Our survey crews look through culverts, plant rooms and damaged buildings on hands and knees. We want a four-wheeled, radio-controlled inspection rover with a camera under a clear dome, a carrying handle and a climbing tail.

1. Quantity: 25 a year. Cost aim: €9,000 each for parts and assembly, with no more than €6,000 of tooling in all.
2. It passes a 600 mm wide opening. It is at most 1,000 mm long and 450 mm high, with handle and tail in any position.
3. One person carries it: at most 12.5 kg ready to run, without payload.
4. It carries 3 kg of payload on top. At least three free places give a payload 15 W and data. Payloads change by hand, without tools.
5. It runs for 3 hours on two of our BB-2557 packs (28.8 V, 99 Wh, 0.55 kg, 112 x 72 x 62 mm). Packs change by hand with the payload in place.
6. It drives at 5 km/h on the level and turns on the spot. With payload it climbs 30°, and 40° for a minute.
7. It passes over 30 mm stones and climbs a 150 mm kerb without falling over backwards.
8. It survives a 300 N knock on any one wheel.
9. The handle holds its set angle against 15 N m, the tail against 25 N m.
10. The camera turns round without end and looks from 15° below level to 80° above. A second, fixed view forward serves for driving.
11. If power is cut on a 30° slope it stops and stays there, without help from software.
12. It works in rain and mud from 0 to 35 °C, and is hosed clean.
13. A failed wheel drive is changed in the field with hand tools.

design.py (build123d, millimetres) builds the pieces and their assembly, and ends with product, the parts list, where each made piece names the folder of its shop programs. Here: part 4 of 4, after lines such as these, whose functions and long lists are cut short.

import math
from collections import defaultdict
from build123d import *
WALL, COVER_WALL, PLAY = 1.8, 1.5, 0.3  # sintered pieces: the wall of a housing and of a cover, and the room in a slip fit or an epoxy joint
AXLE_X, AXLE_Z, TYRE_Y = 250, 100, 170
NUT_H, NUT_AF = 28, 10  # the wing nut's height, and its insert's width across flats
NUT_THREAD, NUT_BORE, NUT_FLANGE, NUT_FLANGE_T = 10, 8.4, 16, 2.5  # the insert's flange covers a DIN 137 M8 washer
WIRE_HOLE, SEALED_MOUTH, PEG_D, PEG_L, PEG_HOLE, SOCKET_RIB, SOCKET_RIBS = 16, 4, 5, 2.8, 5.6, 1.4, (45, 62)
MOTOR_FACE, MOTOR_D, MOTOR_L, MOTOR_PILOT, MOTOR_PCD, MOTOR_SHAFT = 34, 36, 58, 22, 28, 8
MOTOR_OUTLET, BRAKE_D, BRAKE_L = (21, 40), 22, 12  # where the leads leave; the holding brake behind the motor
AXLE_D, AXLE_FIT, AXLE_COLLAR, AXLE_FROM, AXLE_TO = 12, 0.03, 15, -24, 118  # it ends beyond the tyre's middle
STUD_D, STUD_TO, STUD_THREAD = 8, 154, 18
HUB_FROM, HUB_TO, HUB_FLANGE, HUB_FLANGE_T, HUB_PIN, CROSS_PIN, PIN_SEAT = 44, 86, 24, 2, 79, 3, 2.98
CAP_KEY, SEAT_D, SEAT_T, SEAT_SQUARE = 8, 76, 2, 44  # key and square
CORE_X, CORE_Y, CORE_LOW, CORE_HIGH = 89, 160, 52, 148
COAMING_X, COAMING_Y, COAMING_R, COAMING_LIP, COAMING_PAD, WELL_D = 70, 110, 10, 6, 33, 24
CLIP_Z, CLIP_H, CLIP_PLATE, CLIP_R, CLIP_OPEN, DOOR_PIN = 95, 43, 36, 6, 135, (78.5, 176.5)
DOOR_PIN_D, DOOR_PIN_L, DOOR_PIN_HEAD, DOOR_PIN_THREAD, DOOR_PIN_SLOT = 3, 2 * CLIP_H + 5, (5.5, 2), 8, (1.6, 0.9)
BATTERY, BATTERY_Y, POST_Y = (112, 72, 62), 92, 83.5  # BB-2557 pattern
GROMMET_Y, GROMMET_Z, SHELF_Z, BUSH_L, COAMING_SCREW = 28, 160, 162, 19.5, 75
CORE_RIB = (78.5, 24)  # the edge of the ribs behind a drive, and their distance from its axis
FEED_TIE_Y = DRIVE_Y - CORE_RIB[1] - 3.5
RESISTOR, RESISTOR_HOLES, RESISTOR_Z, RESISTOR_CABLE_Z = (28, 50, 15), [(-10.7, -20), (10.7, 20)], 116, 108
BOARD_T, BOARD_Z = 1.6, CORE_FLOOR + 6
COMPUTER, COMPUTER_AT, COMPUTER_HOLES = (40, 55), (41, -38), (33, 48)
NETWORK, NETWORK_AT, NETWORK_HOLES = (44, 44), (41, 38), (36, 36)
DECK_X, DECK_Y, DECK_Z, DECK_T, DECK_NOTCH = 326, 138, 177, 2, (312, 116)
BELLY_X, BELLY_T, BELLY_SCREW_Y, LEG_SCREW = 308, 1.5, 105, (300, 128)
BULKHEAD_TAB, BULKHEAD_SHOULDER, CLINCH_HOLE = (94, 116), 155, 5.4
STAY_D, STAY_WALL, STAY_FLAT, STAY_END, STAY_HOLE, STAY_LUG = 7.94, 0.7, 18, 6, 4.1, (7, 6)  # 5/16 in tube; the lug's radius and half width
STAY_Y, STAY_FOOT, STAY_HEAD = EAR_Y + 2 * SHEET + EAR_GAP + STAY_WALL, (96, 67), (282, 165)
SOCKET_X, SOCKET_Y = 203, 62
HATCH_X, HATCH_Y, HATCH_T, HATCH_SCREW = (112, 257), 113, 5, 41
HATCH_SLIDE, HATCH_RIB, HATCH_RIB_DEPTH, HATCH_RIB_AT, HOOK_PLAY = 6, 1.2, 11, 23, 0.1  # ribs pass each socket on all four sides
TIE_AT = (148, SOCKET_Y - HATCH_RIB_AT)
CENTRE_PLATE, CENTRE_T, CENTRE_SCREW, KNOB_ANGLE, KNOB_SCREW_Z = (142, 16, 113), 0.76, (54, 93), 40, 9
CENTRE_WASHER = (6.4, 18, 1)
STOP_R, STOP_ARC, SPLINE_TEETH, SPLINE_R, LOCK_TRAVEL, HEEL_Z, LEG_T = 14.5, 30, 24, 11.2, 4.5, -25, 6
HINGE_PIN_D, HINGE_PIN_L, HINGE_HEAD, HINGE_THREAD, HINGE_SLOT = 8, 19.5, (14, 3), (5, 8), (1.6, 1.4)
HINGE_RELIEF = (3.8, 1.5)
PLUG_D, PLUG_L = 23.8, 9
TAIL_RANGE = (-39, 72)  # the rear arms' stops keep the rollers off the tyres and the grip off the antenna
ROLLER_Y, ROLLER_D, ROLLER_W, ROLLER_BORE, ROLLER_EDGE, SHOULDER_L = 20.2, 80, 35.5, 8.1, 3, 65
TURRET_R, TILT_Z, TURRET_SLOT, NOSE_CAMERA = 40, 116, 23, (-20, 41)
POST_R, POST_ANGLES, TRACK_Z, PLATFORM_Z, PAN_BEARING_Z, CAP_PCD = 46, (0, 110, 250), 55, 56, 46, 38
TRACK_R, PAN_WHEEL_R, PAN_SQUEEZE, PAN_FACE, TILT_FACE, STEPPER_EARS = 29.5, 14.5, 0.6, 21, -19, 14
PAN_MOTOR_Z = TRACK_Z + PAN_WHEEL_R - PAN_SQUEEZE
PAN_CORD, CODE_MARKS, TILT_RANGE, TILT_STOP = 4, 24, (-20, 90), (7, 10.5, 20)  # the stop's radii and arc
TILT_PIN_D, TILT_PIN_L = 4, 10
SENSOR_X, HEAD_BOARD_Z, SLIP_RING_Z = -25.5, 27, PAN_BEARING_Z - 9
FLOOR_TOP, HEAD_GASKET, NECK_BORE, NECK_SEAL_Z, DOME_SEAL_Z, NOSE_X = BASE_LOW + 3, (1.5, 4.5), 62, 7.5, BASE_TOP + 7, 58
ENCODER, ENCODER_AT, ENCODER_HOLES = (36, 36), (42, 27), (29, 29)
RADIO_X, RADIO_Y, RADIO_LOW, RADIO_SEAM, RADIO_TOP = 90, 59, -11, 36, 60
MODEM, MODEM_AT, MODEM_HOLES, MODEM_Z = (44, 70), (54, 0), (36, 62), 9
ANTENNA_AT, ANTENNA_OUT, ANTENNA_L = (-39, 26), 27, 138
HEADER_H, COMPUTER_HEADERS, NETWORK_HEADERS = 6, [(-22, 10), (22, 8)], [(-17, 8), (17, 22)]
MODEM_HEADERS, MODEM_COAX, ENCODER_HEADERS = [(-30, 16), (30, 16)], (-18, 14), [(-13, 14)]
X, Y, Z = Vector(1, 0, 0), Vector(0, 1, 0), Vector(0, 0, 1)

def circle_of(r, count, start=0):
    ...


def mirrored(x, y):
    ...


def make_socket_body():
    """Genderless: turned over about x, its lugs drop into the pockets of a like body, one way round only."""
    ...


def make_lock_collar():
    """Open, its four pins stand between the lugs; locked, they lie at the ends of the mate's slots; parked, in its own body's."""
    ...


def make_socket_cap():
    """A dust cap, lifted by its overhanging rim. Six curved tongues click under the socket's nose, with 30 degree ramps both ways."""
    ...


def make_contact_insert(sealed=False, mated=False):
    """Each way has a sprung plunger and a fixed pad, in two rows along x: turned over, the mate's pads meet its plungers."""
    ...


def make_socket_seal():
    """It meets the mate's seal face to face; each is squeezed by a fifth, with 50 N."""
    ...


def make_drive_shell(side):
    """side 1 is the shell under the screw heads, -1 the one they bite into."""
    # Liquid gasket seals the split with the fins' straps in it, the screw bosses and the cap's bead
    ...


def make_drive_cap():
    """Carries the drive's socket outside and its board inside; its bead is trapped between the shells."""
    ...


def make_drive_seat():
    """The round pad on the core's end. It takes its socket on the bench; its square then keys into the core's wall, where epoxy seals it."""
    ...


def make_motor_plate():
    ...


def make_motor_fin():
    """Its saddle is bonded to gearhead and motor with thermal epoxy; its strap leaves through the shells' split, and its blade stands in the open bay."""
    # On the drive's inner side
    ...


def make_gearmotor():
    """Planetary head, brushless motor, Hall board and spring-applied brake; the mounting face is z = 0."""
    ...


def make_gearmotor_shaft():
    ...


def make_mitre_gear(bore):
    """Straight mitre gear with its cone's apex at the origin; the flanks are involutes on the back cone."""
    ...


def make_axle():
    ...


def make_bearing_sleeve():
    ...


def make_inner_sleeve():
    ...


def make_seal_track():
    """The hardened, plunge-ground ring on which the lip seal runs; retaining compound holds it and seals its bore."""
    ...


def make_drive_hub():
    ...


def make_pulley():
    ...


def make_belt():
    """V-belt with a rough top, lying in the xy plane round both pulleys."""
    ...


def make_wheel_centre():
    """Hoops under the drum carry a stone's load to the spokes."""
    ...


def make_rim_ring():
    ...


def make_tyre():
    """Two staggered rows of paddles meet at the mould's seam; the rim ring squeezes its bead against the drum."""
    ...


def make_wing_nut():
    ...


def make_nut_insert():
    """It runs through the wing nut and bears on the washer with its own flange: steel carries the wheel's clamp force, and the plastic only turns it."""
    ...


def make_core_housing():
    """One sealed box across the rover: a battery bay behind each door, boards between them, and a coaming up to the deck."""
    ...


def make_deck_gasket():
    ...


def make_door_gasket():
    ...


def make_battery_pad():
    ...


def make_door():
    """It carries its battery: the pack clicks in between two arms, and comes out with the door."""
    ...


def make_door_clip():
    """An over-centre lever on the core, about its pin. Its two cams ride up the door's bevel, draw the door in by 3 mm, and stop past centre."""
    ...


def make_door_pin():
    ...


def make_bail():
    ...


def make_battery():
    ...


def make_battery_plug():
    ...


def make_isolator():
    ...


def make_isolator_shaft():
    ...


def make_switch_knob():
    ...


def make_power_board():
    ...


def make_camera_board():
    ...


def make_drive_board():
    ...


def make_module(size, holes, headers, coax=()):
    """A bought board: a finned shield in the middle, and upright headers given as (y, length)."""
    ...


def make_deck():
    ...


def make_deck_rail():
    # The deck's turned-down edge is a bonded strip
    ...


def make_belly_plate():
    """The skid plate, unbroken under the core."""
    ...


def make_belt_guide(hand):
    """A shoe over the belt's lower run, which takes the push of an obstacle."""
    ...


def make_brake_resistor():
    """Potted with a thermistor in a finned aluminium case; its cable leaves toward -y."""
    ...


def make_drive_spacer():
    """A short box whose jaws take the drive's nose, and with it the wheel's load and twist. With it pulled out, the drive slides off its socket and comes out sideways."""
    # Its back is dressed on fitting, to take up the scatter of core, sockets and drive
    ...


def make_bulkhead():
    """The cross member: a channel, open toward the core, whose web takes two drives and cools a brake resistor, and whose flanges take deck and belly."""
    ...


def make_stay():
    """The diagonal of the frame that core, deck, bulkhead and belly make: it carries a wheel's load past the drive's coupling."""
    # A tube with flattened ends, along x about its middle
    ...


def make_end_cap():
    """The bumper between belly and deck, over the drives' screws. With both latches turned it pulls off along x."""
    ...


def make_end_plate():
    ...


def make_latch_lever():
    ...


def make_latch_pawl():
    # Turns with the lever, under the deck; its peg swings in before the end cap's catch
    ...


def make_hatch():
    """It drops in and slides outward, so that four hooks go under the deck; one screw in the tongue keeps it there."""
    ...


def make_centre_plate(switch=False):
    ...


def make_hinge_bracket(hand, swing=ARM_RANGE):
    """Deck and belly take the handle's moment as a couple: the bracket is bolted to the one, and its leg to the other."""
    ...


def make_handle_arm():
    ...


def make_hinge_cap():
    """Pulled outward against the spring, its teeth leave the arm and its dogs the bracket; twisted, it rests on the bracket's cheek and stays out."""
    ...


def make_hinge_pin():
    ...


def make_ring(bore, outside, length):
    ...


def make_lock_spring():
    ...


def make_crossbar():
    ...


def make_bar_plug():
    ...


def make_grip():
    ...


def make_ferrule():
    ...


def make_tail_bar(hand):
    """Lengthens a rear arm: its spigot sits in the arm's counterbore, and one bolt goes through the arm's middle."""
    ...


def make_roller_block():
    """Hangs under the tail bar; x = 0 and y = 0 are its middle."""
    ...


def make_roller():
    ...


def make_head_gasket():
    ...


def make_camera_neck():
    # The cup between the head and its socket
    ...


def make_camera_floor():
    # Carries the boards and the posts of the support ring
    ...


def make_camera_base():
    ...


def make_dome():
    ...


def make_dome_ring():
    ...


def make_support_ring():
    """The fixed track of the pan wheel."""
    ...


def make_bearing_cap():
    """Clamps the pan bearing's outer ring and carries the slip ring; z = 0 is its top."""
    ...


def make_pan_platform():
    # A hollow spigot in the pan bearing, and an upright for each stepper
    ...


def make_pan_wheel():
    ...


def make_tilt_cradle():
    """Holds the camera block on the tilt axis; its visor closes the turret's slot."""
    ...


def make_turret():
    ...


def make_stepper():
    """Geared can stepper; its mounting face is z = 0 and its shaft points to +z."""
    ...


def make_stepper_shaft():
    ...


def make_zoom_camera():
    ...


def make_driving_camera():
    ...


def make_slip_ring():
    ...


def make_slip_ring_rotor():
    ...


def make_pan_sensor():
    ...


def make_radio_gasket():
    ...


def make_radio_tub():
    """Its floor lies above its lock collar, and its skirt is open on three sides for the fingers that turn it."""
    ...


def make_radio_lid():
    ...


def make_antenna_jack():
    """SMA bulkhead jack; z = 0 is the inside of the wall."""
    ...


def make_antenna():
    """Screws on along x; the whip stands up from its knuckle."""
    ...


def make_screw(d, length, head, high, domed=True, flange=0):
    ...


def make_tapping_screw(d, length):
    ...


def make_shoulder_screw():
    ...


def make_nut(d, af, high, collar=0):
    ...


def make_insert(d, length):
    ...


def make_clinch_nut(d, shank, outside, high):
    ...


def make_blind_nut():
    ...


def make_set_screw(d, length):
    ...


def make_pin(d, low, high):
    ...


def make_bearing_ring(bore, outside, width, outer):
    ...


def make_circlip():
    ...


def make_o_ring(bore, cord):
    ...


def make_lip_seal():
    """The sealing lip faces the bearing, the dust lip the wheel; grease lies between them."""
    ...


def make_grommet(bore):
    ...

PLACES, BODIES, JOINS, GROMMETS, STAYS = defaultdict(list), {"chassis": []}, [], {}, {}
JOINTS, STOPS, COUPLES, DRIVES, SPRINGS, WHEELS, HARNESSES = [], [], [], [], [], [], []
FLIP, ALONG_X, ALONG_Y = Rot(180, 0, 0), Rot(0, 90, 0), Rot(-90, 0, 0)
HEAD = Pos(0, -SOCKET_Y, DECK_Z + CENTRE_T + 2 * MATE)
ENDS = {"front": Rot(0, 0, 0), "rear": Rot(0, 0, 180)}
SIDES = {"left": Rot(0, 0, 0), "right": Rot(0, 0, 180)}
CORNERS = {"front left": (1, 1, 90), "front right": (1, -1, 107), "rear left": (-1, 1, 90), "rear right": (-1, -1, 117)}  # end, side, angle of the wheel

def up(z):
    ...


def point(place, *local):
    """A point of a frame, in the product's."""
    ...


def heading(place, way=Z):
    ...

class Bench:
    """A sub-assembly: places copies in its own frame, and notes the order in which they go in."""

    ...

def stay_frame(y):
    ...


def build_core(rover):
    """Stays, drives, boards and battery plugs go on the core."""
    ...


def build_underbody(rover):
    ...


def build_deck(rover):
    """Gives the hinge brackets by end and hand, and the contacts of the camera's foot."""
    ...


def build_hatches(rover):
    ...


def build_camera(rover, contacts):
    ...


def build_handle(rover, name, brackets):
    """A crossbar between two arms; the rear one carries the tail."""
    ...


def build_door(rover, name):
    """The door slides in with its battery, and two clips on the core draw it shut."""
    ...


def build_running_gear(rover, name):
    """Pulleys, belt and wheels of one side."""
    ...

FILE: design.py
def build_rover():
    rover = Bench("rover")
    build_core(rover)
    build_underbody(rover)
    for end in ENDS.values():
        rover.put("End cap", end, path=[Z, Vector(heading(end, 60 * X))])
    brackets, contacts = build_deck(rover)
    rover.fasten("Screw 3.5x13", [Pos(x, y, CORE_LOW - BELLY_T) * FLIP for x, y in mirrored(*LEG_SCREW)])
    for name in ENDS:
        build_handle(rover, name, brackets)
    build_hatches(rover)
    build_camera(rover, contacts)
    for name in SIDES:
        build_door(rover, name)
        build_running_gear(rover, name)
    return rover.steps


# ---------------------------------------------------------------- wiring
# Rails: VBAT 28.8 V 20 A, from two packs through a 10 A fuse, a shunt and an ideal diode each. The deck isolator makes VBUS of it.
#   VDRIVE 28.8 V 15 A, from VBUS through a relay that PERMIT holds in; DRIVE1 to DRIVE4 through a 5 A plug-in fuse each.
#   PERMIT 28.8 V 0.7 A, the stop line: from VBUS through a 1 A fuse, the isolator's auxiliary pole and a switch that a 0.2 s watchdog timer holds on.
#     It alone feeds the brake coils and wakes the motor bridges, so that isolator and watchdog each stop the rover without firmware, also while it generates.
#   PAY1 to PAY6 28.8 V 0.7 A, a current-limiting high-side switch for each deck socket.
#   +12V 1 A for the network switch and the relay, +5V 2 A for the computer; the camera board makes its own +5V (2 A, of which 1.05 are taken) and +3V3.
# Wheel motors: two DRV8874 on each drive board, by the phase lead. 0.033 N m/A x 45 x 75% is 1.11 N m/A at the wheel: 1.8 A rated, 4.5 A peak,
#   which at the motor's 24 V takes 3.75 A from the rail. A pack that nears 10 A lowers the drives' speed, not their torque.
#   Fins and shell shed a drive's heat at 5 K/W: level driving leaves 3.5 W (18 K), rated torque at full speed 12.5 W.
#   From 75 C in the hottest motor all four lower their speed, to half at 85 C, where the thermistor begins to cut the current back.
# Their Hall encoders, thermistors and brakes: the Hall lead. The drive board lifts each brake with 24 V for 0.2 s and then holds it off with 12 V (0.5 W),
#   by chopping PERMIT; without PERMIT it holds 2.25 N m and more.
# Brake resistors, one on each bulkhead: the power board's chopper, by a 3 A fuse and a cable each, which also brings back the thermistor.
#   They take 160 W at 34.6 V. A hard stop from full speed returns 115 W, and 30 degrees downhill with the payload 53 W; from 90 C the speed downhill is halved.
# Pan and tilt steppers: a TB6612 each on the camera board, by the slip ring, which also carries the zoom camera.
# Pan sensor and driving camera: inputs of the camera board, by their own leads.
PACK_AMPS, PEAK_AMPS, DUMP_AMPS, BRAKE_OHMS = 10, 4.5, 2.3, 290
DRIVE_CAN, PAYLOAD_CAN = ("CANH", "CANL"), ("AUX_CANH", "AUX_CANL")
DRIVE_BUS, PHASES = ("VDRIVE", "GND", *DRIVE_CAN, "PERMIT"), ("U", "V", "W")
HALL = "+3V3", "GND", "HALL_A", "HALL_B", "HALL_C", "NTC", "BRAKE_P", "BRAKE_N"
COMPUTER_BUS = "+5V", "GND", *DRIVE_CAN, *PAYLOAD_CAN
NETWORK_BUS = "+12V", "GND", *[f"ETH{k}_{pole}" for k in range(1, 7) for pole in "PN"]
COILS, ZOOM_BUS = ("A1", "A2", "B1", "B2"), ("+5V", "GND", "VID1", "ZOOM")
SLIP_RING_BUS = *[f"{axis}_{coil}" for axis in ("PAN", "TILT") for coil in COILS], *ZOOM_BUS
NOSE_BUS, SENSOR_BUS, ENCODER_BUS = ("+5V", "GND", "VID2", "GND"), ("+3V3", "GND", "CODE"), ("+5V", "GND", "VID1", "VID2", "ETH_P", "ETH_N")
COLOURS = "red", "black", "yellow", "green", "blue", "white", "orange", "brown", "violet", "grey"

DRIVE_PLUGS = {"J1": (-2.3, -12), "J2": (-20, -3), "J3": (14.7, -14.7)}
MOTOR_PLUGS = {corner: f"J{k}" for k, corner in enumerate(CORNERS, 3)}
DECK_PLUGS = {label: f"J{k}" for k, label in enumerate([*CORNERS, "centre left", "centre right"], 7)}
RESISTOR_PLUGS, STOP_LOOP = {"rear": "J16", "front": "J17"}, ("STOP_FEED", "ARMED")
POWER_PLUGS = {"J1": (24, 64), "J2": (24, -64), "J11": (5, 27), "J12": (5, -27), "J13": (2, 47), "J14": (33, -11.6), "J15": (33, 7.5),
               "J16": (6.8, -56.5), "J17": (20.4, -56.5), "J18": (9, 56),
               **{MOTOR_PLUGS[corner]: (33 * end, 48 * side) for corner, (end, side, _) in CORNERS.items()},
               **{DECK_PLUGS[corner]: (33 * end, 27 * side) for corner, (end, side, _) in CORNERS.items()}}
CAMERA_PLUGS = {"J1": (18, -11), "J2": (18, 13), "J3": (10, -33), "J4": (-18, 0), "J5": (9, 34)}

# Free lengths of the leads
LENGTHS = {"drive bus": 34, "phase lead": 34, "Hall lead": 72, "feed": 35, "front feed": 84, "rear feed": 43, "battery lead": 40, "isolator lead": 120, "stop lead": 135,
           "computer lead": 80, "network lead": 80, "computer uplink": 55, "centre": 180, "front": 115, "rear": 120, "slack": 120, "hatch": 67,
           "foot lead": 85, "lid lead": 140, "pigtail": 140, "socket lead": 120, "driving camera lead": 100, "encoder lead": 100, "pan sensor lead": 50,
           "slip ring lead": 55, "rotor": 20, "pan": 25, "tilt": 50, "zoom": 55,
           "front resistor": 130, "rear resistor": 115, "resistor bay": 122, "resistor": 112}


def drive_feed(corner):
    return f"DRIVE{list(CORNERS).index(corner) + 1}", *DRIVE_BUS[1:]


def payload_bus(k):
    return f"PAY{k}", "GND", *PAYLOAD_CAN, f"ETH{k}_P", f"ETH{k}_N"


def resistor_bus(end):
    return "DUMP", f"{end.upper()}_DUMP", f"{end.upper()}_NTC", "GND"


def on_board(board, ref, **more):
    return {"board": board, "ref": ref, **more}


def on_unit(copy, by, frame, at, out, row=X, **more):
    return {"on": copy, "by": by, "at": point(frame, *at), "out": heading(frame, out), "row": heading(frame, row), **more}


def on_contacts(contacts, frame, **more):
    return on_unit(contacts, "Micro-Fit 2x3", frame, (0, 0, 0), -Z, **more)


def on_module(copy, by, frame, header, **more):
    return on_unit(copy, by, frame, (0, header[0], HEADER_H), Z, **more)


def wires(nets, size, amps, loaded=2, to="b", first=1):
    """Pin to pin; the first wires carry the current."""
    return [[net, f"a.{first + k}", f"{to}.{k + 1}", f"{size} {COLOURS[(first - 1 + k) % len(COLOURS)]}", amps if k < loaded else 0.02] for k, net in enumerate(nets)]


def lead(name, kind, after, a, b, strands, via=(), frame=Location()):
    run = ["a", LENGTHS[kind], *[point(frame, *p) for p in via], "b"]
    HARNESSES.append({"name": f"{name} {kind}".strip().capitalize(), "after": after, "ends": {"a": a, "b": b}, "runs": [{"via": run, "cover": "twisted"}], "wires": strands})


def wire_drive(corner, cap, motor, contacts, board, case):
    outlet = MOTOR_FACE + MOTOR_OUTLET[1]
    lead(corner, "drive bus", board, on_contacts(contacts, cap * FLIP), on_board(board, "J1"), wires(DRIVE_BUS, "AWG22 silicone", PEAK_AMPS),
         [(0, 1, 19), (0, -6, 25)], cap)
    lead(corner, "phase lead", f"@{corner} cap", on_unit(case, "lead", motor, (MOTOR_OUTLET[0], 0, outlet), Z, Y, pitch=2), on_board(board, "J2"),
         wires(PHASES, "AWG22 silicone", PEAK_AMPS, 3))
    lead(corner, "Hall lead", f"@{corner} gear train", on_unit(case, "lead", motor, (-MOTOR_OUTLET[0], 0, outlet), Z, Y, pitch=1), on_board(board, "J3"),
         wires(HALL, "AWG28 PTFE", 0.1, len(HALL)), [(21, 10, 44), (17, 13, 33), (21, -2, 31)], cap)


def wire_drive_socket(corner, place, contacts):
    """A tie on the core's rib holds the feed clear of the battery's way."""
    end, side, _ = CORNERS[corner]
    rib = {"tie": "Core housing-1", "at": [end * (CORE_RIB[0] - 2.2), side * FEED_TIE_Y, AXLE_Z], "along": [0, -side, 0]}
    run = ["a", LENGTHS["feed"], "rib", LENGTHS[corner.split()[0] + " feed"], "b"]
    HARNESSES.append({"name": corner.capitalize() + " drive feed", "after": "Power board-1", "holds": {"rib": rib}, "runs": [{"via": run, "cover": "twisted"}],
                      "ends": {"a": on_contacts(contacts, place), "b": on_board("Power board-1", MOTOR_PLUGS[corner], keyed="each reaches only its own corner")},
                      "wires": wires(drive_feed(corner), "AWG22 silicone", PEAK_AMPS)})


def wire_core(after):
    board, computer, network, over = "Power board-1", Pos(*COMPUTER_AT, BOARD_Z), Pos(*NETWORK_AT, BOARD_Z), BOARD_Z + 23
    for k, (name, side) in enumerate(SIDES.items(), 1):
        lead(name, "battery lead", after, on_unit(f"Battery plug-{k}", "lead", side, (0, POST_Y - 5, AXLE_Z + 7), Z, pitch=4),
             on_board(board, f"J{k}", keyed="each reaches only its own side"),
             [[f"BAT{k}", "a.2", "b.2", "AWG18 silicone red", PACK_AMPS], ["GND", "a.1", "b.1", "AWG18 silicone black", PACK_AMPS]])
    lead("", "isolator lead", after, on_unit("Isolator-1", "spade 6.3", Pos(*CENTRE_SCREW, SHELF_Z), (0, -9.5, -16), -Y, pitch=9),
         on_board(board, "J13"), wires(("VBAT", "VBUS"), "AWG16 silicone", 2 * PACK_AMPS), [(40, 50, 138), (-12, 46, 116)])
    lead("", "stop lead", after, on_unit("Isolator-1", "solder", Pos(*CENTRE_SCREW, SHELF_Z), (-9.5, -4, -18), -X, Y, pitch=4),
         on_board(board, "J18"), wires(STOP_LOOP, "AWG24 silicone", 0.5), [(15, 75, 142), (-12, 58, 118)])
    lead("", "computer lead", after, on_module("Computer-1", "JST PHD 2x4", computer, COMPUTER_HEADERS[0]), on_board(board, "J14"),
         wires(COMPUTER_BUS, "AWG26 silicone", 1), [(36, -48, over), (20, -16, over)])
    lead("", "network lead", after, on_module("Network switch-1", "JST GH 14", network, NETWORK_HEADERS[1]), on_board(board, "J15"),
         wires(NETWORK_BUS, "AWG28 PTFE", 0.2), [(37, 44, over), (20, 14, over)])
    lead("", "computer uplink", after, on_module("Computer-1", "JST GH 2", computer, COMPUTER_HEADERS[1]),
         on_module("Network switch-1", "JST GH 2", network, NETWORK_HEADERS[0]), wires(("ETH7_P", "ETH7_N"), "AWG28 PTFE", 0.02), [(COMPUTER_AT[0], 2, over)])


def wire_resistor(name, resistor, seat):
    """The cable is tied to a stay, clear of the wet belly."""
    end, stay = ENDS[name], ENDS[name] * stay_frame(STAY_Y)
    holds = {"wall": {"by": GROMMETS[name], "at": point(end, CORE_X - SEAT_T - 1, 0, RESISTOR_CABLE_Z), "along": heading(end, X)},
             "stay": {"tie": STAYS[name, True], "at": point(stay, 0, -STAY_D / 2 - 2.8, 0), "along": heading(stay, X)}}
    HARNESSES.append({"name": name.capitalize() + " brake resistor cable", "after": f"@{name} bulkhead", "holds": holds,
                      "runs": [["a", LENGTHS[name + " resistor"], "wall", LENGTHS["resistor bay"], "stay", LENGTHS["resistor"], "b"]],
                      "ends": {"a": on_board("Power board-1", RESISTOR_PLUGS[name], fitted_in_place=True, keyed="numbered sleeve"),
                               "b": on_unit(resistor, "lead", seat, (0, -RESISTOR[1] / 2, 9), -Y)},
                      "cables": [{"kind": "4x0.34 silicone cable", "d": 5.2, "from": "a", "to": "b",
                                  "cores": [[net, str(k), str(k), COLOURS[k - 1], DUMP_AMPS if k < 3 else 0.02] for k, net in enumerate(resistor_bus(name), 1)]}]})


def wire_deck_socket(label, place, contacts):
    """Long enough to be plugged in while a hatch is held off its seat; the centre ones are reached through the battery bays."""
    x, y, _ = point(place)
    holds, run, plug = {}, ["a", LENGTHS["centre"], [-45, y, 125], "b"], on_contacts(contacts, place, keyed="numbered sleeve")
    if label in CORNERS:
        end, side, _ = CORNERS[label]
        holds["wall"] = {"by": GROMMETS[end > 0, side > 0], "at": [end * (COAMING_X - 1), side * GROMMET_Y, GROMMET_Z], "along": [end, 0, 0]}
        holds["tie"] = {"tie": f"Hatch-{len(PLACES['Hatch'])}", "at": [end * TIE_AT[0], side * TIE_AT[1], DECK_Z - HATCH_RIB_DEPTH - 2.3], "along": [end, 0, 0]}
        run = ["a", LENGTHS[label.split()[0]], [30 * end, side * GROMMET_Y, 135], "wall", LENGTHS["slack"], [110 * end, 32 * side, 128], "tie",
               LENGTHS["hatch"], "b"]
        # An elbow plug, which clears the drive's fin; IP68, as the bay under a hatch is wet
        plug = on_unit(contacts, "push-pull 6", place, (0, 0, -SEALED_MOUTH), -Z, Y, exit=[-end, 0, 0], keyed="numbered sleeve")
    nets = payload_bus(list(DECK_PLUGS).index(label) + 1)
    HARNESSES.append({"name": label.capitalize() + " socket cable", "after": "Power board-1", "holds": holds, "runs": [run],
                      "ends": {"a": on_board("Power board-1", DECK_PLUGS[label], fitted_in_place=bool(holds), keyed="numbered sleeve"), "b": plug},
                      "cables": [{"kind": "6x0.14 twisted-pair cable", "d": 4.2, "from": "a", "to": "b",
                                  "cores": [[net, str(k), str(k), COLOURS[k - 1], 0.7 if k < 3 else 0.02] for k, net in enumerate(nets, 1)]}]})


def wire_radio(frame, below, above):
    modem, board, bus = "Radio modem-1", frame * Pos(*MODEM_AT, MODEM_Z), wires(payload_bus(""), "AWG26 silicone", 0.7)
    lead("radio", "foot lead", modem, on_contacts(below, frame * FLIP), on_module(modem, "JST PH 6", board, MODEM_HEADERS[0], keyed="numbered sleeve"), bus,
         [(8, -8, 26), (45, -28, 30)], frame)
    lead("radio", "lid lead", modem, on_contacts(above, frame * up(RADIO_TOP)), on_module(modem, "JST PH 6", board, MODEM_HEADERS[1], keyed="numbered sleeve"), bus,
         [(-15, 15, 35), (-5, 42, 30), (45, 35, 32)], frame)
    way = [point(frame, *p) for p in ((20, 14, 12), (-40, -10, 14))]
    HARNESSES.append({"name": "Antenna pigtail", "after": "Antenna nut-1", "runs": [["a", LENGTHS["pigtail"], *way, "b"]],
                      "ends": {"a": on_unit(modem, "U.FL", board, (*MODEM_COAX, BOARD_T + 1.2), Z, Y, exit=heading(frame, -X)),
                               "b": on_unit("Antenna jack-1", "lead", frame, (COVER_WALL + 7 - RADIO_X, *ANTENNA_AT), X, Y)},
                      "cables": [{"kind": "coax", "d": 1.13, "from": "a", "to": "b"}]})


def wire_camera(place, contacts):
    board, unit = "Camera board-1", "@pan-tilt unit"
    lead("camera", "socket lead", board, on_contacts(contacts, place), on_board(board, "J1"), wires(payload_bus(""), "AWG26 silicone", 0.5),
         [(8, 2, 22), (26, -6, 27), (18, -20, 27), (-10, -17, 30), (-22, -13, 43)], HEAD)
    lead("", "driving camera lead", board, on_unit("Driving camera-1", "lead", HEAD, (NOSE_X - 10, *NOSE_CAMERA), -X, Y, pitch=1), on_board(board, "J3"),
         wires(NOSE_BUS, "AWG28 PTFE", 0.1), [(20, -30, 41), (-22, -32, 44)], HEAD)
    lead("", "encoder lead", "Video encoder-1", on_module("Video encoder-1", "JST GH 6", HEAD * Pos(*ENCODER_AT, HEAD_BOARD_Z), ENCODER_HEADERS[0]),
         on_board(board, "J5"), wires(ENCODER_BUS, "AWG28 PTFE", 0.3), [(32, 22, 44), (-26, 32, 44)], HEAD)
    lead("", "pan sensor lead", unit, on_unit("Pan sensor-1", "lead", HEAD, (SENSOR_X, 0, TRACK_Z - 5), -Z, Y, pitch=1), on_board(board, "J4"),
         wires(SENSOR_BUS, "AWG30 PTFE", 0.02), [(-36, 0, 43), (-56, 0, 44)], HEAD)
    lead("", "slip ring lead", unit, on_unit("Slip ring-1", "lead", HEAD, (0, 0, SLIP_RING_Z - 2), -Z, Y, pitch=0.75), on_board(board, "J2"),
         wires(SLIP_RING_BUS, "AWG30 PTFE", 0.2, 10), [(-7, 5, 26), (-15, 14, 34), (-23, 15, 43)], HEAD)
    ends = {"a": on_unit("Slip ring rotor-1", "lead", HEAD, (0, 0, SLIP_RING_Z + 21.5), Z, Y, pitch=0.5),
            "pan": on_unit("Stepper-1", "solder", HEAD, (0, PAN_FACE - 12, PAN_MOTOR_Z + 10), Z, pitch=1),
            "tilt": on_unit("Stepper-2", "solder", HEAD, (0, TILT_FACE - 12, TILT_Z - 10), -Z, pitch=1),
            "zoom": on_unit("Zoom camera-1", "JST SH 4", HEAD, (-10, 0, TILT_Z), -X, Y)}
    runs = [["a", LENGTHS["rotor"], "fork"], ["fork", LENGTHS["pan"], point(HEAD, -4, 2, 86), "pan"],
            ["fork", LENGTHS["tilt"], point(HEAD, -13, -14, 86), point(HEAD, -8, -27, 94), "tilt"], ["fork", LENGTHS["zoom"], point(HEAD, -22, 0, 100), "zoom"]]
    strands = [w for k, name in enumerate(("pan", "tilt", "zoom")) for w in wires(SLIP_RING_BUS[4 * k:4 * k + 4], "AWG30 silicone", 0.2, 4, name, 4 * k + 1)]
    HARNESSES.append({"name": "Platform loom", "after": "Slip ring-1", "ends": ends, "runs": runs, "wires": strands,
                      "holds": {"fork": {"at": point(HEAD, -6, -4, 76), "along": [0, 0, 1]}}})


# ---------------------------------------------------------------- bill of pieces
BLACK, DEEP_BLACK, YELLOW, GLOSS = "#30343e plastic", "#1a1a1e plastic", "#f2d630 plastic", "#22262e gloss paint"
PLATED, CARBON = "nickel metallic paint", "#2c323c gloss plastic"
ALUMINIUM, HARD_ALUMINIUM, STAINLESS = "aluminium 6061-T6", "aluminium 7075-T6", "stainless steel 304"
LAMINATE = "phenolic laminate"
GEARMOTOR = "brushless motor 36 mm, 24 V 50 W, with planetary gearhead 45:1, Hall encoder, winding thermistor and spring-applied brake 0.05 N m, shaft cross-drilled"
STEPPER = "geared stepper motor 20 mm, 5 V 1 W, 36:1"
SLIP_RING = "capsule slip ring 12.5 mm, 12 ways 1 A"
ISOLATOR = "panel-sealed rotary isolator switch 36 V 20 A with an early-break auxiliary pole 2 A, 90 deg with detents"
CONTACT_INSERT = "keyed genderless contact insert, 6 ways 5 A, each a gold pad and a plunger of 2 mm stroke and 0.8 N, with "


def made(folder, material, finish, **more):
    return {"folder": folder, "material": material, "finish": finish, **more}


def printed(folder, finish=BLACK):
    return made(folder, "PA12", finish)


def bought(name, material, finish, grams, **more):
    return {"bought": name, "material": material, "finish": finish, "grams": grams, **more}


def stainless(name):
    return {"bought": name, "finish": "stainless steel"}


def thread(d, pitch, start, end, at=(0, 0), male=False, axis="z"):
    ends = [[*at, v] if axis == "z" else [v, *at] for v in (start, end)]
    return {"male": male, "d": d, "pitch": pitch, "from": ends[0], "to": ends[1]}


def copies(piece, shape):
    return [place * shape for place in PLACES[piece]]


PIECES = {
    "Core housing": printed("core_housing", PLATED),
    "Door": printed("door", PLATED),
    "Door clip": printed("door_clip"),
    "Door pin": made("door_pin", STAINLESS, "stainless steel", threads=[thread(DOOR_PIN_D, 0.5, -DOOR_PIN_L, DOOR_PIN_THREAD - DOOR_PIN_L, male=True)]),
    "Bail": made("bail", STAINLESS, "stainless steel"),
    "Door gasket": made("door_gasket", "foam", "black foam"),
    "Deck gasket": made("deck_gasket", "foam", "black foam"),
    "Battery pad": made("battery_pad", "foam", "black foam"),
    "Switch knob": printed("switch_knob"),
    "Power board": made("power_board", "FR4", "green"),
    "Deck": made("deck", LAMINATE, CARBON),
    "Deck rail": made("deck_rail", LAMINATE, CARBON),
    "Belly plate": made("belly_plate", LAMINATE, CARBON),
    "Belt guide A": printed("belt_guide_a"),
    "Belt guide B": printed("belt_guide_b"),
    "Bulkhead": made("bulkhead", "aluminium 5052-H32", "black anodised aluminium"),
    "Stay": made("stay", "aluminium 5052-H32", "aluminium"),
    "Drive spacer": printed("drive_spacer"),
    "End cap": printed("end_cap"),
    "End plate": printed("end_plate"),
    "Latch lever": printed("latch_lever", YELLOW),
    "Latch pawl": printed("latch_pawl"),
    "Hatch": printed("hatch"),
    "Centre plate": made("centre_plate", "aluminium 5052-H32", "aluminium"),
    "Switch plate": made("switch_plate", "aluminium 5052-H32", "aluminium"),
    "Socket body": printed("socket_body", PLATED),
    "Lock collar": printed("lock_collar", YELLOW),
    "Socket cap": printed("socket_cap"),
    "Drive shell upper": printed("drive_shell_upper", PLATED),
    "Drive shell lower": printed("drive_shell_lower", PLATED),
    "Drive cap": printed("drive_cap", PLATED),
    "Drive seat": printed("drive_seat", PLATED),
    "Drive board": made("drive_board", "FR4", "green"),
    "Motor plate": made("motor_plate", ALUMINIUM, "aluminium"),
    "Axle": made("axle", HARD_ALUMINIUM, "aluminium", threads=[thread(STUD_D, 1.25, STUD_TO, STUD_TO - STUD_THREAD, male=True)]),
    "Bearing sleeve": made("bearing_sleeve", ALUMINIUM, "aluminium"),
    "Inner sleeve": made("inner_sleeve", ALUMINIUM, "aluminium"),
    "Seal track": made("seal_track", "stainless steel 420", "stainless steel"),
    "Motor fin": made("motor_fin", "aluminium 1050-H14", "black anodised aluminium"),
    "Drive hub": made("drive_hub", ALUMINIUM, "aluminium"),
    "Pulley": printed("pulley"),
    "Wheel centre": printed("wheel_centre", DEEP_BLACK),
    "Rim ring": printed("rim_ring", DEEP_BLACK),
    "Tyre": made("tyre", "rubber NR", "#4b4f58 rubber"),
    "Wing nut": printed("wing_nut", YELLOW),
    "Insert M8": made("insert_m8", STAINLESS, "stainless steel", threads=[thread(STUD_D, 1.25, NUT_H, NUT_H - NUT_THREAD)]),
    "Hinge bracket A": printed("hinge_bracket_a"),
    "Hinge bracket B": printed("hinge_bracket_b"),
    "Tail bracket A": printed("tail_bracket_a"),
    "Tail bracket B": printed("tail_bracket_b"),
    "Handle arm": printed("handle_arm"),
    "Hinge cap": printed("hinge_cap", "#b4c0cc plastic"),
    "Hinge pin": made("hinge_pin", HARD_ALUMINIUM, "aluminium",
                      threads=[thread(HINGE_THREAD[0], 0.8, HINGE_PIN_L + HINGE_RELIEF[1], HINGE_PIN_L + HINGE_THREAD[1], male=True)]),
    "Lock spring": made("lock_spring", "stainless spring steel 301", "stainless steel"),
    "Crossbar": made("crossbar", ALUMINIUM, "aluminium"),
    "Bar plug": made("bar_plug", ALUMINIUM, "aluminium", threads=[thread(6, 1, 0, PLUG_L)]),
    "Grip": made("grip", "foam", "#24242a foam"),
    "Ferrule": printed("ferrule"),
    "Tail bar A": printed("tail_bar_a"),
    "Tail bar B": printed("tail_bar_b"),
    "Roller block": printed("roller_block"),
    "Roller": made("roller", "HDPE", "white plastic"),
    "Camera neck": printed("camera_neck"),
    "Camera floor": printed("camera_floor"),
    "Camera base": printed("camera_base"),
    "Head gasket": made("head_gasket", "foam", "black foam"),
    "Camera board": made("camera_board", "FR4", "green"),
    "Dome ring": printed("dome_ring"),
    "Support ring": printed("support_ring"),
    "Bearing cap": printed("bearing_cap"),
    "Pan platform": printed("pan_platform"),
    "Pan wheel": printed("pan_wheel"),
    "Tilt cradle": printed("tilt_cradle", GLOSS),
    "Turret": printed("turret", GLOSS),
    "Radio tub": printed("radio_tub"),
    "Radio lid": printed("radio_lid"),
    "Radio gasket": made("radio_gasket", "foam", "black foam"),
    "Gearmotor": bought(GEARMOTOR, "steel", "steel", 276, threads=[thread(3, 0.5, 0, 7, p) for p in circle_of(MOTOR_PCD / 2, 4, 45)]),
    "Gearmotor shaft": bought(GEARMOTOR, "steel", "steel", 12),
    "Axle gear": bought("hardened mitre gear, module 1.5, 20 teeth, bore 12, with pin hole", "steel", "blackened steel", 40),
    "Motor gear": bought("hardened mitre gear, module 1.5, 20 teeth, bore 8, with pin hole", "steel", "blackened steel", 41),
    "Lip seal": bought("radial shaft seal 14 x 22 x 4 NBR with dust lip", "rubber NBR", "black rubber", 2),
    "Belt": bought("endless PU V-belt 16 x 8 with rough top, 1360 long, fitted with 2% stretch", "rubber", "#2f8f6b rubber", 235, inside="#a8323e rubber"),
    "Contact insert": bought(CONTACT_INSERT + "Micro-Fit header", "PBT-GF30", "black plastic", 4),
    "Sealed contact insert": bought(CONTACT_INSERT + "IP68 push-pull header", "PBT-GF30", "black plastic", 6),
    "Mated contact insert": bought(CONTACT_INSERT + "Micro-Fit header, drawn pressed in", "PBT-GF30", "black plastic", 4),
    "Mated sealed contact insert": bought(CONTACT_INSERT + "IP68 push-pull header, drawn pressed in", "PBT-GF30", "black plastic", 6),
    "Battery": bought("lithium-ion battery pack BB-2557 28.8 V 99 Wh with protection and thermistor", "ABS", "#4a5240 plastic", 550),
    "Battery plug": bought("blind-mate plug for BB-2557 packs, 10 A", "PBT-GF30", "black plastic", 10),
    "Isolator": bought(ISOLATOR, "PBT-GF30", "black plastic", 20, threads=[thread(10, 0.75, 0, BUSH_L, male=True)]),
    "Isolator shaft": bought(ISOLATOR, "steel", "steel", 6),
    "Grommet": bought("rubber grommet, bore 3.8, for a 9 hole in a 2 wall", "rubber EPDM", "black rubber", 0.6),
    "Resistor grommet": bought("rubber grommet, bore 4.8, for a 9 hole in a 2 wall", "rubber EPDM", "black rubber", 0.6),
    "Brake resistor": bought("aluminium-housed resistor 15 ohm 50 W, IP65, with thermistor and cable", "aluminium", "aluminium", 30),
    "Computer": bought("single-board computer 5 V 5 W with two CAN ports, Ethernet and inertial unit", "FR4", "green", 35),
    "Network switch": bought("7-port 100BASE-T1 Ethernet module 12 V 2 W", "FR4", "green", 22),
    "Radio modem": bought("2.4 GHz radio modem 9-36 V 6 W with two Ethernet ports", "FR4", "green", 40),
    "Video encoder": bought("two-channel video encoder 5 V 1.5 W, 100BASE-T1", "FR4", "green", 12),
    "Antenna": bought("2.4 GHz whip antenna, right-angle SMA", "ABS", "#23252b plastic", 18,
                      threads=[thread(6.35, 0.706, ANTENNA_OUT - 4, ANTENNA_OUT - 10, axis="x")]),
    "Antenna jack": bought("sealed SMA bulkhead jack", "brass", "brass", 4, threads=[thread(6.35, 0.706, 0, 11, male=True)]),
    "Antenna nut": bought("SMA panel nut 1/4-36", "brass", "brass", 0.5, threads=[thread(6.35, 0.706, 0, 2)]),
    "Dome": bought("optical polycarbonate camera dome 110 x 110, three fixing holes", "PC", "clear", 88),
    "Camera window": bought("glass window 12 x 1.5", "glass", "clear", 0.4),
    "Zoom camera": bought("four-lens step-zoom camera block 7.5-60 deg, 5 V 1 W", "aluminium", "black plastic", 24,
                          threads=[thread(2, 0.4, -9, -4.5, (x, 0)) for x in (0, 14)]),
    "Driving camera": bought("wide-angle camera 640 x 480, 5 V 0.5 W", "aluminium", "black plastic", 9,
                             threads=[thread(2, 0.4, 0, -5, p, axis="x") for p in circle_of(9, 2)]),
    "Stepper": bought(STEPPER, "steel", "steel", 24),
    "Stepper shaft": bought(STEPPER, "steel", "steel", 1),
    "Slip ring": bought(SLIP_RING, "ABS", "black plastic", 7),
    "Slip ring rotor": bought(SLIP_RING, "ABS", "black plastic", 2),
    "Pan sensor": bought("reflective optical sensor 3.3 V with leads", "PC", "black plastic", 0.5),
    "Circlip": bought("circlip DIN 471 20 x 1.2", "spring steel", "blackened steel", 1.3),
    "Roller axle": bought("shoulder screw ISO 7379 8 x 65 M6, stainless", STAINLESS, "stainless steel", 33,
                          threads=[thread(6, 1, -SHOULDER_L, -SHOULDER_L - 11, male=True)]),
    "Blind nut": bought("closed-end bonding nut M3, flange 15, stainless", STAINLESS, "stainless steel", 2.5, threads=[thread(3, 0.5, 0, 7)]),
    "Plate washer": bought("aluminium sealing washer 6.4 x 18 x 1", "aluminium", "aluminium", 0.6),
    "Roller spacer": bought("nylon spacer 8.2 x 16 x 5", "PA6", "white plastic", 0.8),
    "Flanged screw M6": bought("flanged button head screw ISO 7380-2 M6 x 12, stainless", STAINLESS, "stainless steel", 4.5,
                               threads=[thread(6, 1, 0, -12, male=True)]),
    "Axle bearing inner": {"bought": "BEARING 6001"},
    "Axle bearing outer": {"bought": "BEARING 6001"},
    "End bearing inner": {"bought": "BEARING 6901"},
    "End bearing outer": {"bought": "BEARING 6901"},
    "Pan bearing inner": {"bought": "BEARING 6804"},
    "Pan bearing outer": {"bought": "BEARING 6804"},
    "Tilt bearing inner": {"bought": "BEARING 684"},
    "Tilt bearing outer": {"bought": "BEARING 684"},
    "Socket seal": bought("square-section sealing ring 21 x 2.4, EPDM 30 Shore A, stretched 5%", "rubber EPDM", "black rubber", 0.6),
    "Seat seal": {"bought": "ORING 40x2"},
    "Neck seal": {"bought": "ORING 59x2"},
    "Dome seal": {"bought": "ORING 103x2"},
    "Pan tyre": bought("O-ring 20 x 4, silicone 50 Shore A, stretched 5%", "silicone", "black rubber", 1.1),
    "Latch ring": {"bought": "ORING 8x2.5"},
    "Gear pin": {"bought": "ISO2338 3x20"},
    "Hub pin": {"bought": "ISO2338 3x16"},
    "Tilt pin": {"bought": "ISO2338 4x10"},
    "Set screw": stainless("ISO4026 M3x8"),
    "Sealing washer": {"bought": "NYLON M3"},
    "Screw 2.2x6.5": stainless("TAPPING 2.2x6.5"),
    "Screw 2.2x9.5": stainless("TAPPING 2.2x9.5"),
    "Screw 2.2x13": stainless("TAPPING 2.2x13"),
    "Screw 2.9x8": stainless("TAPPING 2.9x8"),

    "Screw 2.9x9.5": stainless("TAPPING 2.9x9.5"),
    "Screw 2.9x13": stainless("TAPPING 2.9x13"),
    "Screw 2.9x25": stainless("TAPPING 2.9x25"),
    "Screw 3.5x13": stainless("TAPPING 3.5x13"),
    "Screw 3.5x22": stainless("TAPPING 3.5x22"),
    "Screw M2x6": stainless("ISO7045 M2x6"),
    "Screw M3x8": stainless("ISO4762 M3x8"),
    "Screw M6x16": stainless("ISO4762 M6x16"),
    "Screw M3x12": stainless("ISO7380 M3x12"),
    "Screw M4x6": stainless("ISO7380 M4x6"),
    "Screw M4x10": stainless("ISO7380 M4x10"),
    "Screw M4x16": stainless("ISO7380 M4x16"),
    "Screw M4x20": stainless("ISO7380 M4x20"),
    "Screw M4x25": stainless("ISO7380 M4x25"),
    "Screw M5x20": stainless("ISO7380 M5x20"),
    "Screw M5x25": stainless("ISO7380 M5x25"),
    "Nut M3": stainless("ISO10511 M3"),
    "Nut M4": stainless("ISO10511 M4"),
    "Nut M5": stainless("ISO7040 M5"),
    "Nut M6": stainless("ISO7040 M6"),
    "Isolator nut": bought("panel nut M10 x 0.75, 13 across flats, 2.5 thick", "brass", "nickel", 1.4, threads=[thread(10, 0.75, 0, 2.5)]),
    "Washer M6": stainless("ISO7089 M6"),
    "Wave washer": stainless("DIN137 M8"),
    "Insert M3": {"bought": "INSERT M3x6"},
    "Insert M4": {"bought": "INSERT M4x6"},
    "Insert M5": {"bought": "INSERT M5x8"},
    "Insert M6": {"bought": "INSERT M6x8"},
    "Clinch nut M4": {"bought": "CLINCH M4"},
}

if __name__ == "__main__":
    order = build_rover()
    assembly = Compound(children=[
        *copies("Core housing", make_core_housing()),  # Core housing
        *copies("Door", make_door()),  # Door
        *copies("Door clip", make_door_clip()),  # Door clip
        *copies("Door pin", make_door_pin()),  # Door pin
        *copies("Bail", make_bail()),  # Bail
        *copies("Door gasket", make_door_gasket()),  # Door gasket
        *copies("Deck gasket", make_deck_gasket()),  # Deck gasket
        *copies("Battery pad", make_battery_pad()),  # Battery pad
        *copies("Switch knob", make_switch_knob()),  # Switch knob
        *copies("Power board", make_power_board()),  # Power board
        *copies("Deck", make_deck()),  # Deck
        *copies("Deck rail", make_deck_rail()),  # Deck rail
        *copies("Belly plate", make_belly_plate()),  # Belly plate
        *copies("Belt guide A", make_belt_guide(1)),  # Belt guide A
        *copies("Belt guide B", make_belt_guide(-1)),  # Belt guide B
        *copies("Bulkhead", make_bulkhead()),  # Bulkhead
        *copies("Stay", make_stay()),  # Stay
        *copies("Drive spacer", make_drive_spacer()),  # Drive spacer
        *copies("End cap", make_end_cap()),  # End cap
        *copies("End plate", make_end_plate()),  # End plate
        *copies("Latch lever", make_latch_lever()),  # Latch lever
        *copies("Latch pawl", make_latch_pawl()),  # Latch pawl
        *copies("Hatch", make_hatch()),  # Hatch
        *copies("Centre plate", make_centre_plate()),  # Centre plate
        *copies("Switch plate", make_centre_plate(True)),  # Switch plate
        *copies("Socket body", make_socket_body()),  # Socket body
        *copies("Lock collar", make_lock_collar()),  # Lock collar
        *copies("Socket cap", make_socket_cap()),  # Socket cap
        *copies("Drive shell upper", make_drive_shell(1)),  # Drive shell upper
        *copies("Drive shell lower", make_drive_shell(-1)),  # Drive shell lower
        *copies("Drive cap", make_drive_cap()),  # Drive cap
        *copies("Drive seat", make_drive_seat()),  # Drive seat
        *copies("Drive board", make_drive_board()),  # Drive board
        *copies("Motor plate", make_motor_plate()),  # Motor plate
        *copies("Axle", make_axle()),  # Axle
        *copies("Bearing sleeve", make_bearing_sleeve()),  # Bearing sleeve
        *copies("Inner sleeve", make_inner_sleeve()),  # Inner sleeve
        *copies("Seal track", make_seal_track()),  # Seal track
        *copies("Motor fin", make_motor_fin()),  # Motor fin
        *copies("Drive hub", make_drive_hub()),  # Drive hub
        *copies("Pulley", make_pulley()),  # Pulley
        *copies("Wheel centre", make_wheel_centre()),  # Wheel centre
        *copies("Rim ring", make_rim_ring()),  # Rim ring
        *copies("Tyre", make_tyre()),  # Tyre
        *copies("Wing nut", make_wing_nut()),  # Wing nut
        *copies("Insert M8", make_nut_insert()),  # Insert M8
        *copies("Hinge bracket A", make_hinge_bracket(1)),  # Hinge bracket A
        *copies("Hinge bracket B", make_hinge_bracket(-1)),  # Hinge bracket B
        *copies("Tail bracket A", make_hinge_bracket(1, TAIL_RANGE)),  # Tail bracket A
        *copies("Tail bracket B", make_hinge_bracket(-1, TAIL_RANGE)),  # Tail bracket B
        *copies("Handle arm", make_handle_arm()),  # Handle arm
        *copies("Hinge cap", make_hinge_cap()),  # Hinge cap
        *copies("Hinge pin", make_hinge_pin()),  # Hinge pin
        *copies("Lock spring", make_lock_spring()),  # Lock spring
        *copies("Crossbar", make_crossbar()),  # Crossbar
        *copies("Bar plug", make_bar_plug()),  # Bar plug
        *copies("Grip", make_grip()),  # Grip
        *copies("Ferrule", make_ferrule()),  # Ferrule
        *copies("Tail bar A", make_tail_bar(1)),  # Tail bar A
        *copies("Tail bar B", make_tail_bar(-1)),  # Tail bar B
        *copies("Roller block", make_roller_block()),  # Roller block
        *copies("Roller", make_roller()),  # Roller
        *copies("Camera neck", make_camera_neck()),  # Camera neck
        *copies("Camera floor", make_camera_floor()),  # Camera floor
        *copies("Camera base", make_camera_base()),  # Camera base
        *copies("Head gasket", make_head_gasket()),  # Head gasket
        *copies("Camera board", make_camera_board()),  # Camera board
        *copies("Dome ring", make_dome_ring()),  # Dome ring
        *copies("Support ring", make_support_ring()),  # Support ring
        *copies("Bearing cap", make_bearing_cap()),  # Bearing cap
        *copies("Pan platform", make_pan_platform()),  # Pan platform
        *copies("Pan wheel", make_pan_wheel()),  # Pan wheel
        *copies("Tilt cradle", make_tilt_cradle()),  # Tilt cradle
        *copies("Turret", make_turret()),  # Turret
        *copies("Radio tub", make_radio_tub()),  # Radio tub
        *copies("Radio lid", make_radio_lid()),  # Radio lid
        *copies("Radio gasket", make_radio_gasket()),  # Radio gasket
        *copies("Gearmotor", make_gearmotor()),  # Gearmotor
        *copies("Gearmotor shaft", make_gearmotor_shaft()),  # Gearmotor shaft
        *copies("Axle gear", make_mitre_gear(AXLE_D)),  # Axle gear
        *copies("Motor gear", make_mitre_gear(MOTOR_SHAFT)),  # Motor gear
        *copies("Lip seal", make_lip_seal()),  # Lip seal
        *copies("Belt", make_belt()),  # Belt
        *copies("Contact insert", make_contact_insert()),  # Contact insert
        *copies("Sealed contact insert", make_contact_insert(True)),  # Sealed contact insert
        *copies("Mated contact insert", make_contact_insert(mated=True)),  # Mated contact insert
        *copies("Mated sealed contact insert", make_contact_insert(True, mated=True)),  # Mated sealed contact insert
        *copies("Battery", make_battery()),  # Battery
        *copies("Battery plug", make_battery_plug()),  # Battery plug
        *copies("Isolator", make_isolator()),  # Isolator
        *copies("Isolator shaft", make_isolator_shaft()),  # Isolator shaft
        *copies("Grommet", make_grommet(3.8)),  # Grommet
        *copies("Resistor grommet", make_grommet(4.8)),  # Resistor grommet
        *copies("Brake resistor", make_brake_resistor()),  # Brake resistor
        *copies("Computer", make_module(COMPUTER, COMPUTER_HOLES, COMPUTER_HEADERS)),  # Computer
        *copies("Network switch", make_module(NETWORK, NETWORK_HOLES, NETWORK_HEADERS)),  # Network switch
        *copies("Radio modem", make_module(MODEM, MODEM_HOLES, MODEM_HEADERS, MODEM_COAX)),  # Radio modem
        *copies("Video encoder", make_module(ENCODER, ENCODER_HOLES, ENCODER_HEADERS)),  # Video encoder
        *copies("Antenna", make_antenna()),  # Antenna
        *copies("Antenna jack", make_antenna_jack()),  # Antenna jack
        *copies("Antenna nut", make_nut(6.35, 8, 2)),  # Antenna nut
        *copies("Dome", make_dome()),  # Dome
        *copies("Camera window", make_ring(0, 12, 1.5)),  # Camera window
        *copies("Zoom camera", make_zoom_camera()),  # Zoom camera
        *copies("Driving camera", make_driving_camera()),  # Driving camera
        *copies("Stepper", make_stepper()),  # Stepper
        *copies("Stepper shaft", make_stepper_shaft()),  # Stepper shaft
        *copies("Slip ring", make_slip_ring()),  # Slip ring
        *copies("Slip ring rotor", make_slip_ring_rotor()),  # Slip ring rotor
        *copies("Pan sensor", make_pan_sensor()),  # Pan sensor
        *copies("Circlip", make_circlip()),  # Circlip
        *copies("Roller axle", make_shoulder_screw()),  # Roller axle
        *copies("Blind nut", make_blind_nut()),  # Blind nut
        *copies("Plate washer", make_ring(*CENTRE_WASHER)),  # Plate washer
        *copies("Roller spacer", make_ring(8.2, 16, 5)),  # Roller spacer
        *copies("Flanged screw M6", make_screw(6, 12, 10.5, 3.3, flange=13.6)),  # Flanged screw M6
        *copies("Axle bearing inner", make_bearing_ring(12, 17.1, 8, False)),  # Axle bearing inner
        *copies("Axle bearing outer", make_bearing_ring(17.7, 28, 8, True)),  # Axle bearing outer
        *copies("End bearing inner", make_bearing_ring(12, 15.8, 6, False)),  # End bearing inner
        *copies("End bearing outer", make_bearing_ring(16.4, 24, 6, True)),  # End bearing outer
        *copies("Pan bearing inner", make_bearing_ring(20, 23.8, 7, False)),  # Pan bearing inner
        *copies("Pan bearing outer", make_bearing_ring(24.3, 32, 7, True)),  # Pan bearing outer
        *copies("Tilt bearing inner", make_bearing_ring(4, 5.6, 4, False)),  # Tilt bearing inner
        *copies("Tilt bearing outer", make_bearing_ring(6, 9, 4, True)),  # Tilt bearing outer
        *copies("Socket seal", make_socket_seal()),  # Socket seal
        *copies("Seat seal", make_o_ring(40, 2)),  # Seat seal
        *copies("Neck seal", make_o_ring(59, 2)),  # Neck seal
        *copies("Dome seal", make_o_ring(103, 2)),  # Dome seal
        *copies("Pan tyre", make_o_ring(2 * (PAN_WHEEL_R - PAN_CORD), PAN_CORD)),  # Pan tyre
        *copies("Latch ring", make_o_ring(8, 2.5)),  # Latch ring
        *copies("Gear pin", make_pin(CROSS_PIN, 0, 20)),  # Gear pin
        *copies("Hub pin", make_pin(CROSS_PIN, 0, 16)),  # Hub pin
        *copies("Tilt pin", make_pin(TILT_PIN_D, 0, TILT_PIN_L)),  # Tilt pin
        *copies("Set screw", make_set_screw(3, 8)),  # Set screw
        *copies("Sealing washer", make_ring(3.2, 7, 0.5)),  # Sealing washer
        *copies("Screw 2.2x6.5", make_tapping_screw(2.2, 6.5)),  # Screw 2.2x6.5
        *copies("Screw 2.2x9.5", make_tapping_screw(2.2, 9.5)),  # Screw 2.2x9.5
        *copies("Screw 2.2x13", make_tapping_screw(2.2, 13)),  # Screw 2.2x13
        *copies("Screw 2.9x8", make_tapping_screw(2.9, 8)),  # Screw 2.9x8
        *copies("Screw 2.9x9.5", make_tapping_screw(2.9, 9.5)),  # Screw 2.9x9.5
        *copies("Screw 2.9x13", make_tapping_screw(2.9, 13)),  # Screw 2.9x13
        *copies("Screw 2.9x25", make_tapping_screw(2.9, 25)),  # Screw 2.9x25
        *copies("Screw 3.5x13", make_tapping_screw(3.5, 13)),  # Screw 3.5x13
        *copies("Screw 3.5x22", make_tapping_screw(3.5, 22)),  # Screw 3.5x22
        *copies("Screw M2x6", make_screw(2, 6, 4, 1.6)),  # Screw M2x6
        *copies("Screw M3x8", make_screw(3, 8, 5.5, 3, False)),  # Screw M3x8
        *copies("Screw M6x16", make_screw(6, 16, 10, 6, False)),  # Screw M6x16
        *copies("Screw M3x12", make_screw(3, 12, 5.7, 1.65)),  # Screw M3x12
        *copies("Screw M4x6", make_screw(4, 6, 7.6, 2.2)),  # Screw M4x6
        *copies("Screw M4x10", make_screw(4, 10, 7.6, 2.2)),  # Screw M4x10
        *copies("Screw M4x16", make_screw(4, 16, 7.6, 2.2)),  # Screw M4x16
        *copies("Screw M4x20", make_screw(4, 20, 7.6, 2.2)),  # Screw M4x20
        *copies("Screw M4x25", make_screw(4, 25, 7.6, 2.2)),  # Screw M4x25
        *copies("Screw M5x20", make_screw(5, 20, 9.5, 2.75)),  # Screw M5x20
        *copies("Screw M5x25", make_screw(5, 25, 9.5, 2.75)),  # Screw M5x25
        *copies("Nut M3", make_nut(3, 5.5, 2.4, 4)),  # Nut M3
        *copies("Nut M4", make_nut(4, 7, 3.2, 5)),  # Nut M4
        *copies("Nut M5", make_nut(5, 8, 4.7, 6.2)),  # Nut M5
        *copies("Nut M6", make_nut(6, 10, 5.2, 7)),  # Nut M6
        *copies("Isolator nut", make_nut(10, 13, 2.5)),  # Isolator nut
        *copies("Washer M6", make_ring(6.4, 12, 1.6)),  # Washer M6
        *copies("Wave washer", make_ring(8.4, 16, 0.5)),  # Wave washer
        *copies("Insert M3", make_insert(3, 6)),  # Insert M3
        *copies("Insert M4", make_insert(4, 6)),  # Insert M4
        *copies("Insert M5", make_insert(5, 8)),  # Insert M5
        *copies("Insert M6", make_insert(6, 8)),  # Insert M6
        *copies("Clinch nut M4", make_clinch_nut(4, CLINCH_HOLE, 7.9, 2)),  # Clinch nut M4
    ])

    unlocked = {f"{end} lock {letter}.slide": LOCK_TRAVEL for end in ENDS for letter in "AB"}
    product = {
        "name": "Modular four-wheel inspection rover",
        "yearly": 25,  # one batch
        "pieces": PIECES, "bodies": BODIES, "joins": JOINS, "joints": JOINTS, "stops": STOPS, "couples": COUPLES, "springs": SPRINGS,
        "drives": DRIVES, "harnesses": HARNESSES, "order": order,
        "rolls": {"along": [1, 0, 0], "wheels": WHEELS},
        "tools": [{"on": "Hatch-1", "at": [SOCKET_X, 0, DECK_Z + HATCH_T], "payload_kg": 3}],
        "carries": [{"on": ["Hatch-1"], "newtons": 30}],
        "spec": {"grams": 9500, "size": [865, None, 382], "volts": 28.8, "run_hours": 3,
                 "loads": [{"joint": "front handle", "newton_metres": 15}, {"joint": "rear handle", "newton_metres": 25}]},
        "show": [{"move": {"roll": 400}, "seconds": 1.5},
                 {"move": {"pan": -120, "tilt": 45}, "seconds": 1.2},
                 {"move": {"pan": 70, "tilt": -15, **unlocked}, "seconds": 1.2},
                 {"move": {"rear handle": -75, "front handle": -45}, "seconds": 1},
                 {"move": dict.fromkeys(unlocked, 0), "seconds": 0.3},
                 {"move": {"roll": 0, "pan": 0, "tilt": 0}, "seconds": 1.5},
                 {"move": {f"right clip {letter}": CLIP_OPEN for letter in "AB"}, "seconds": 0.6},
                 {"move": {"right door": BATTERY[1]}, "seconds": 0.8}],
    }
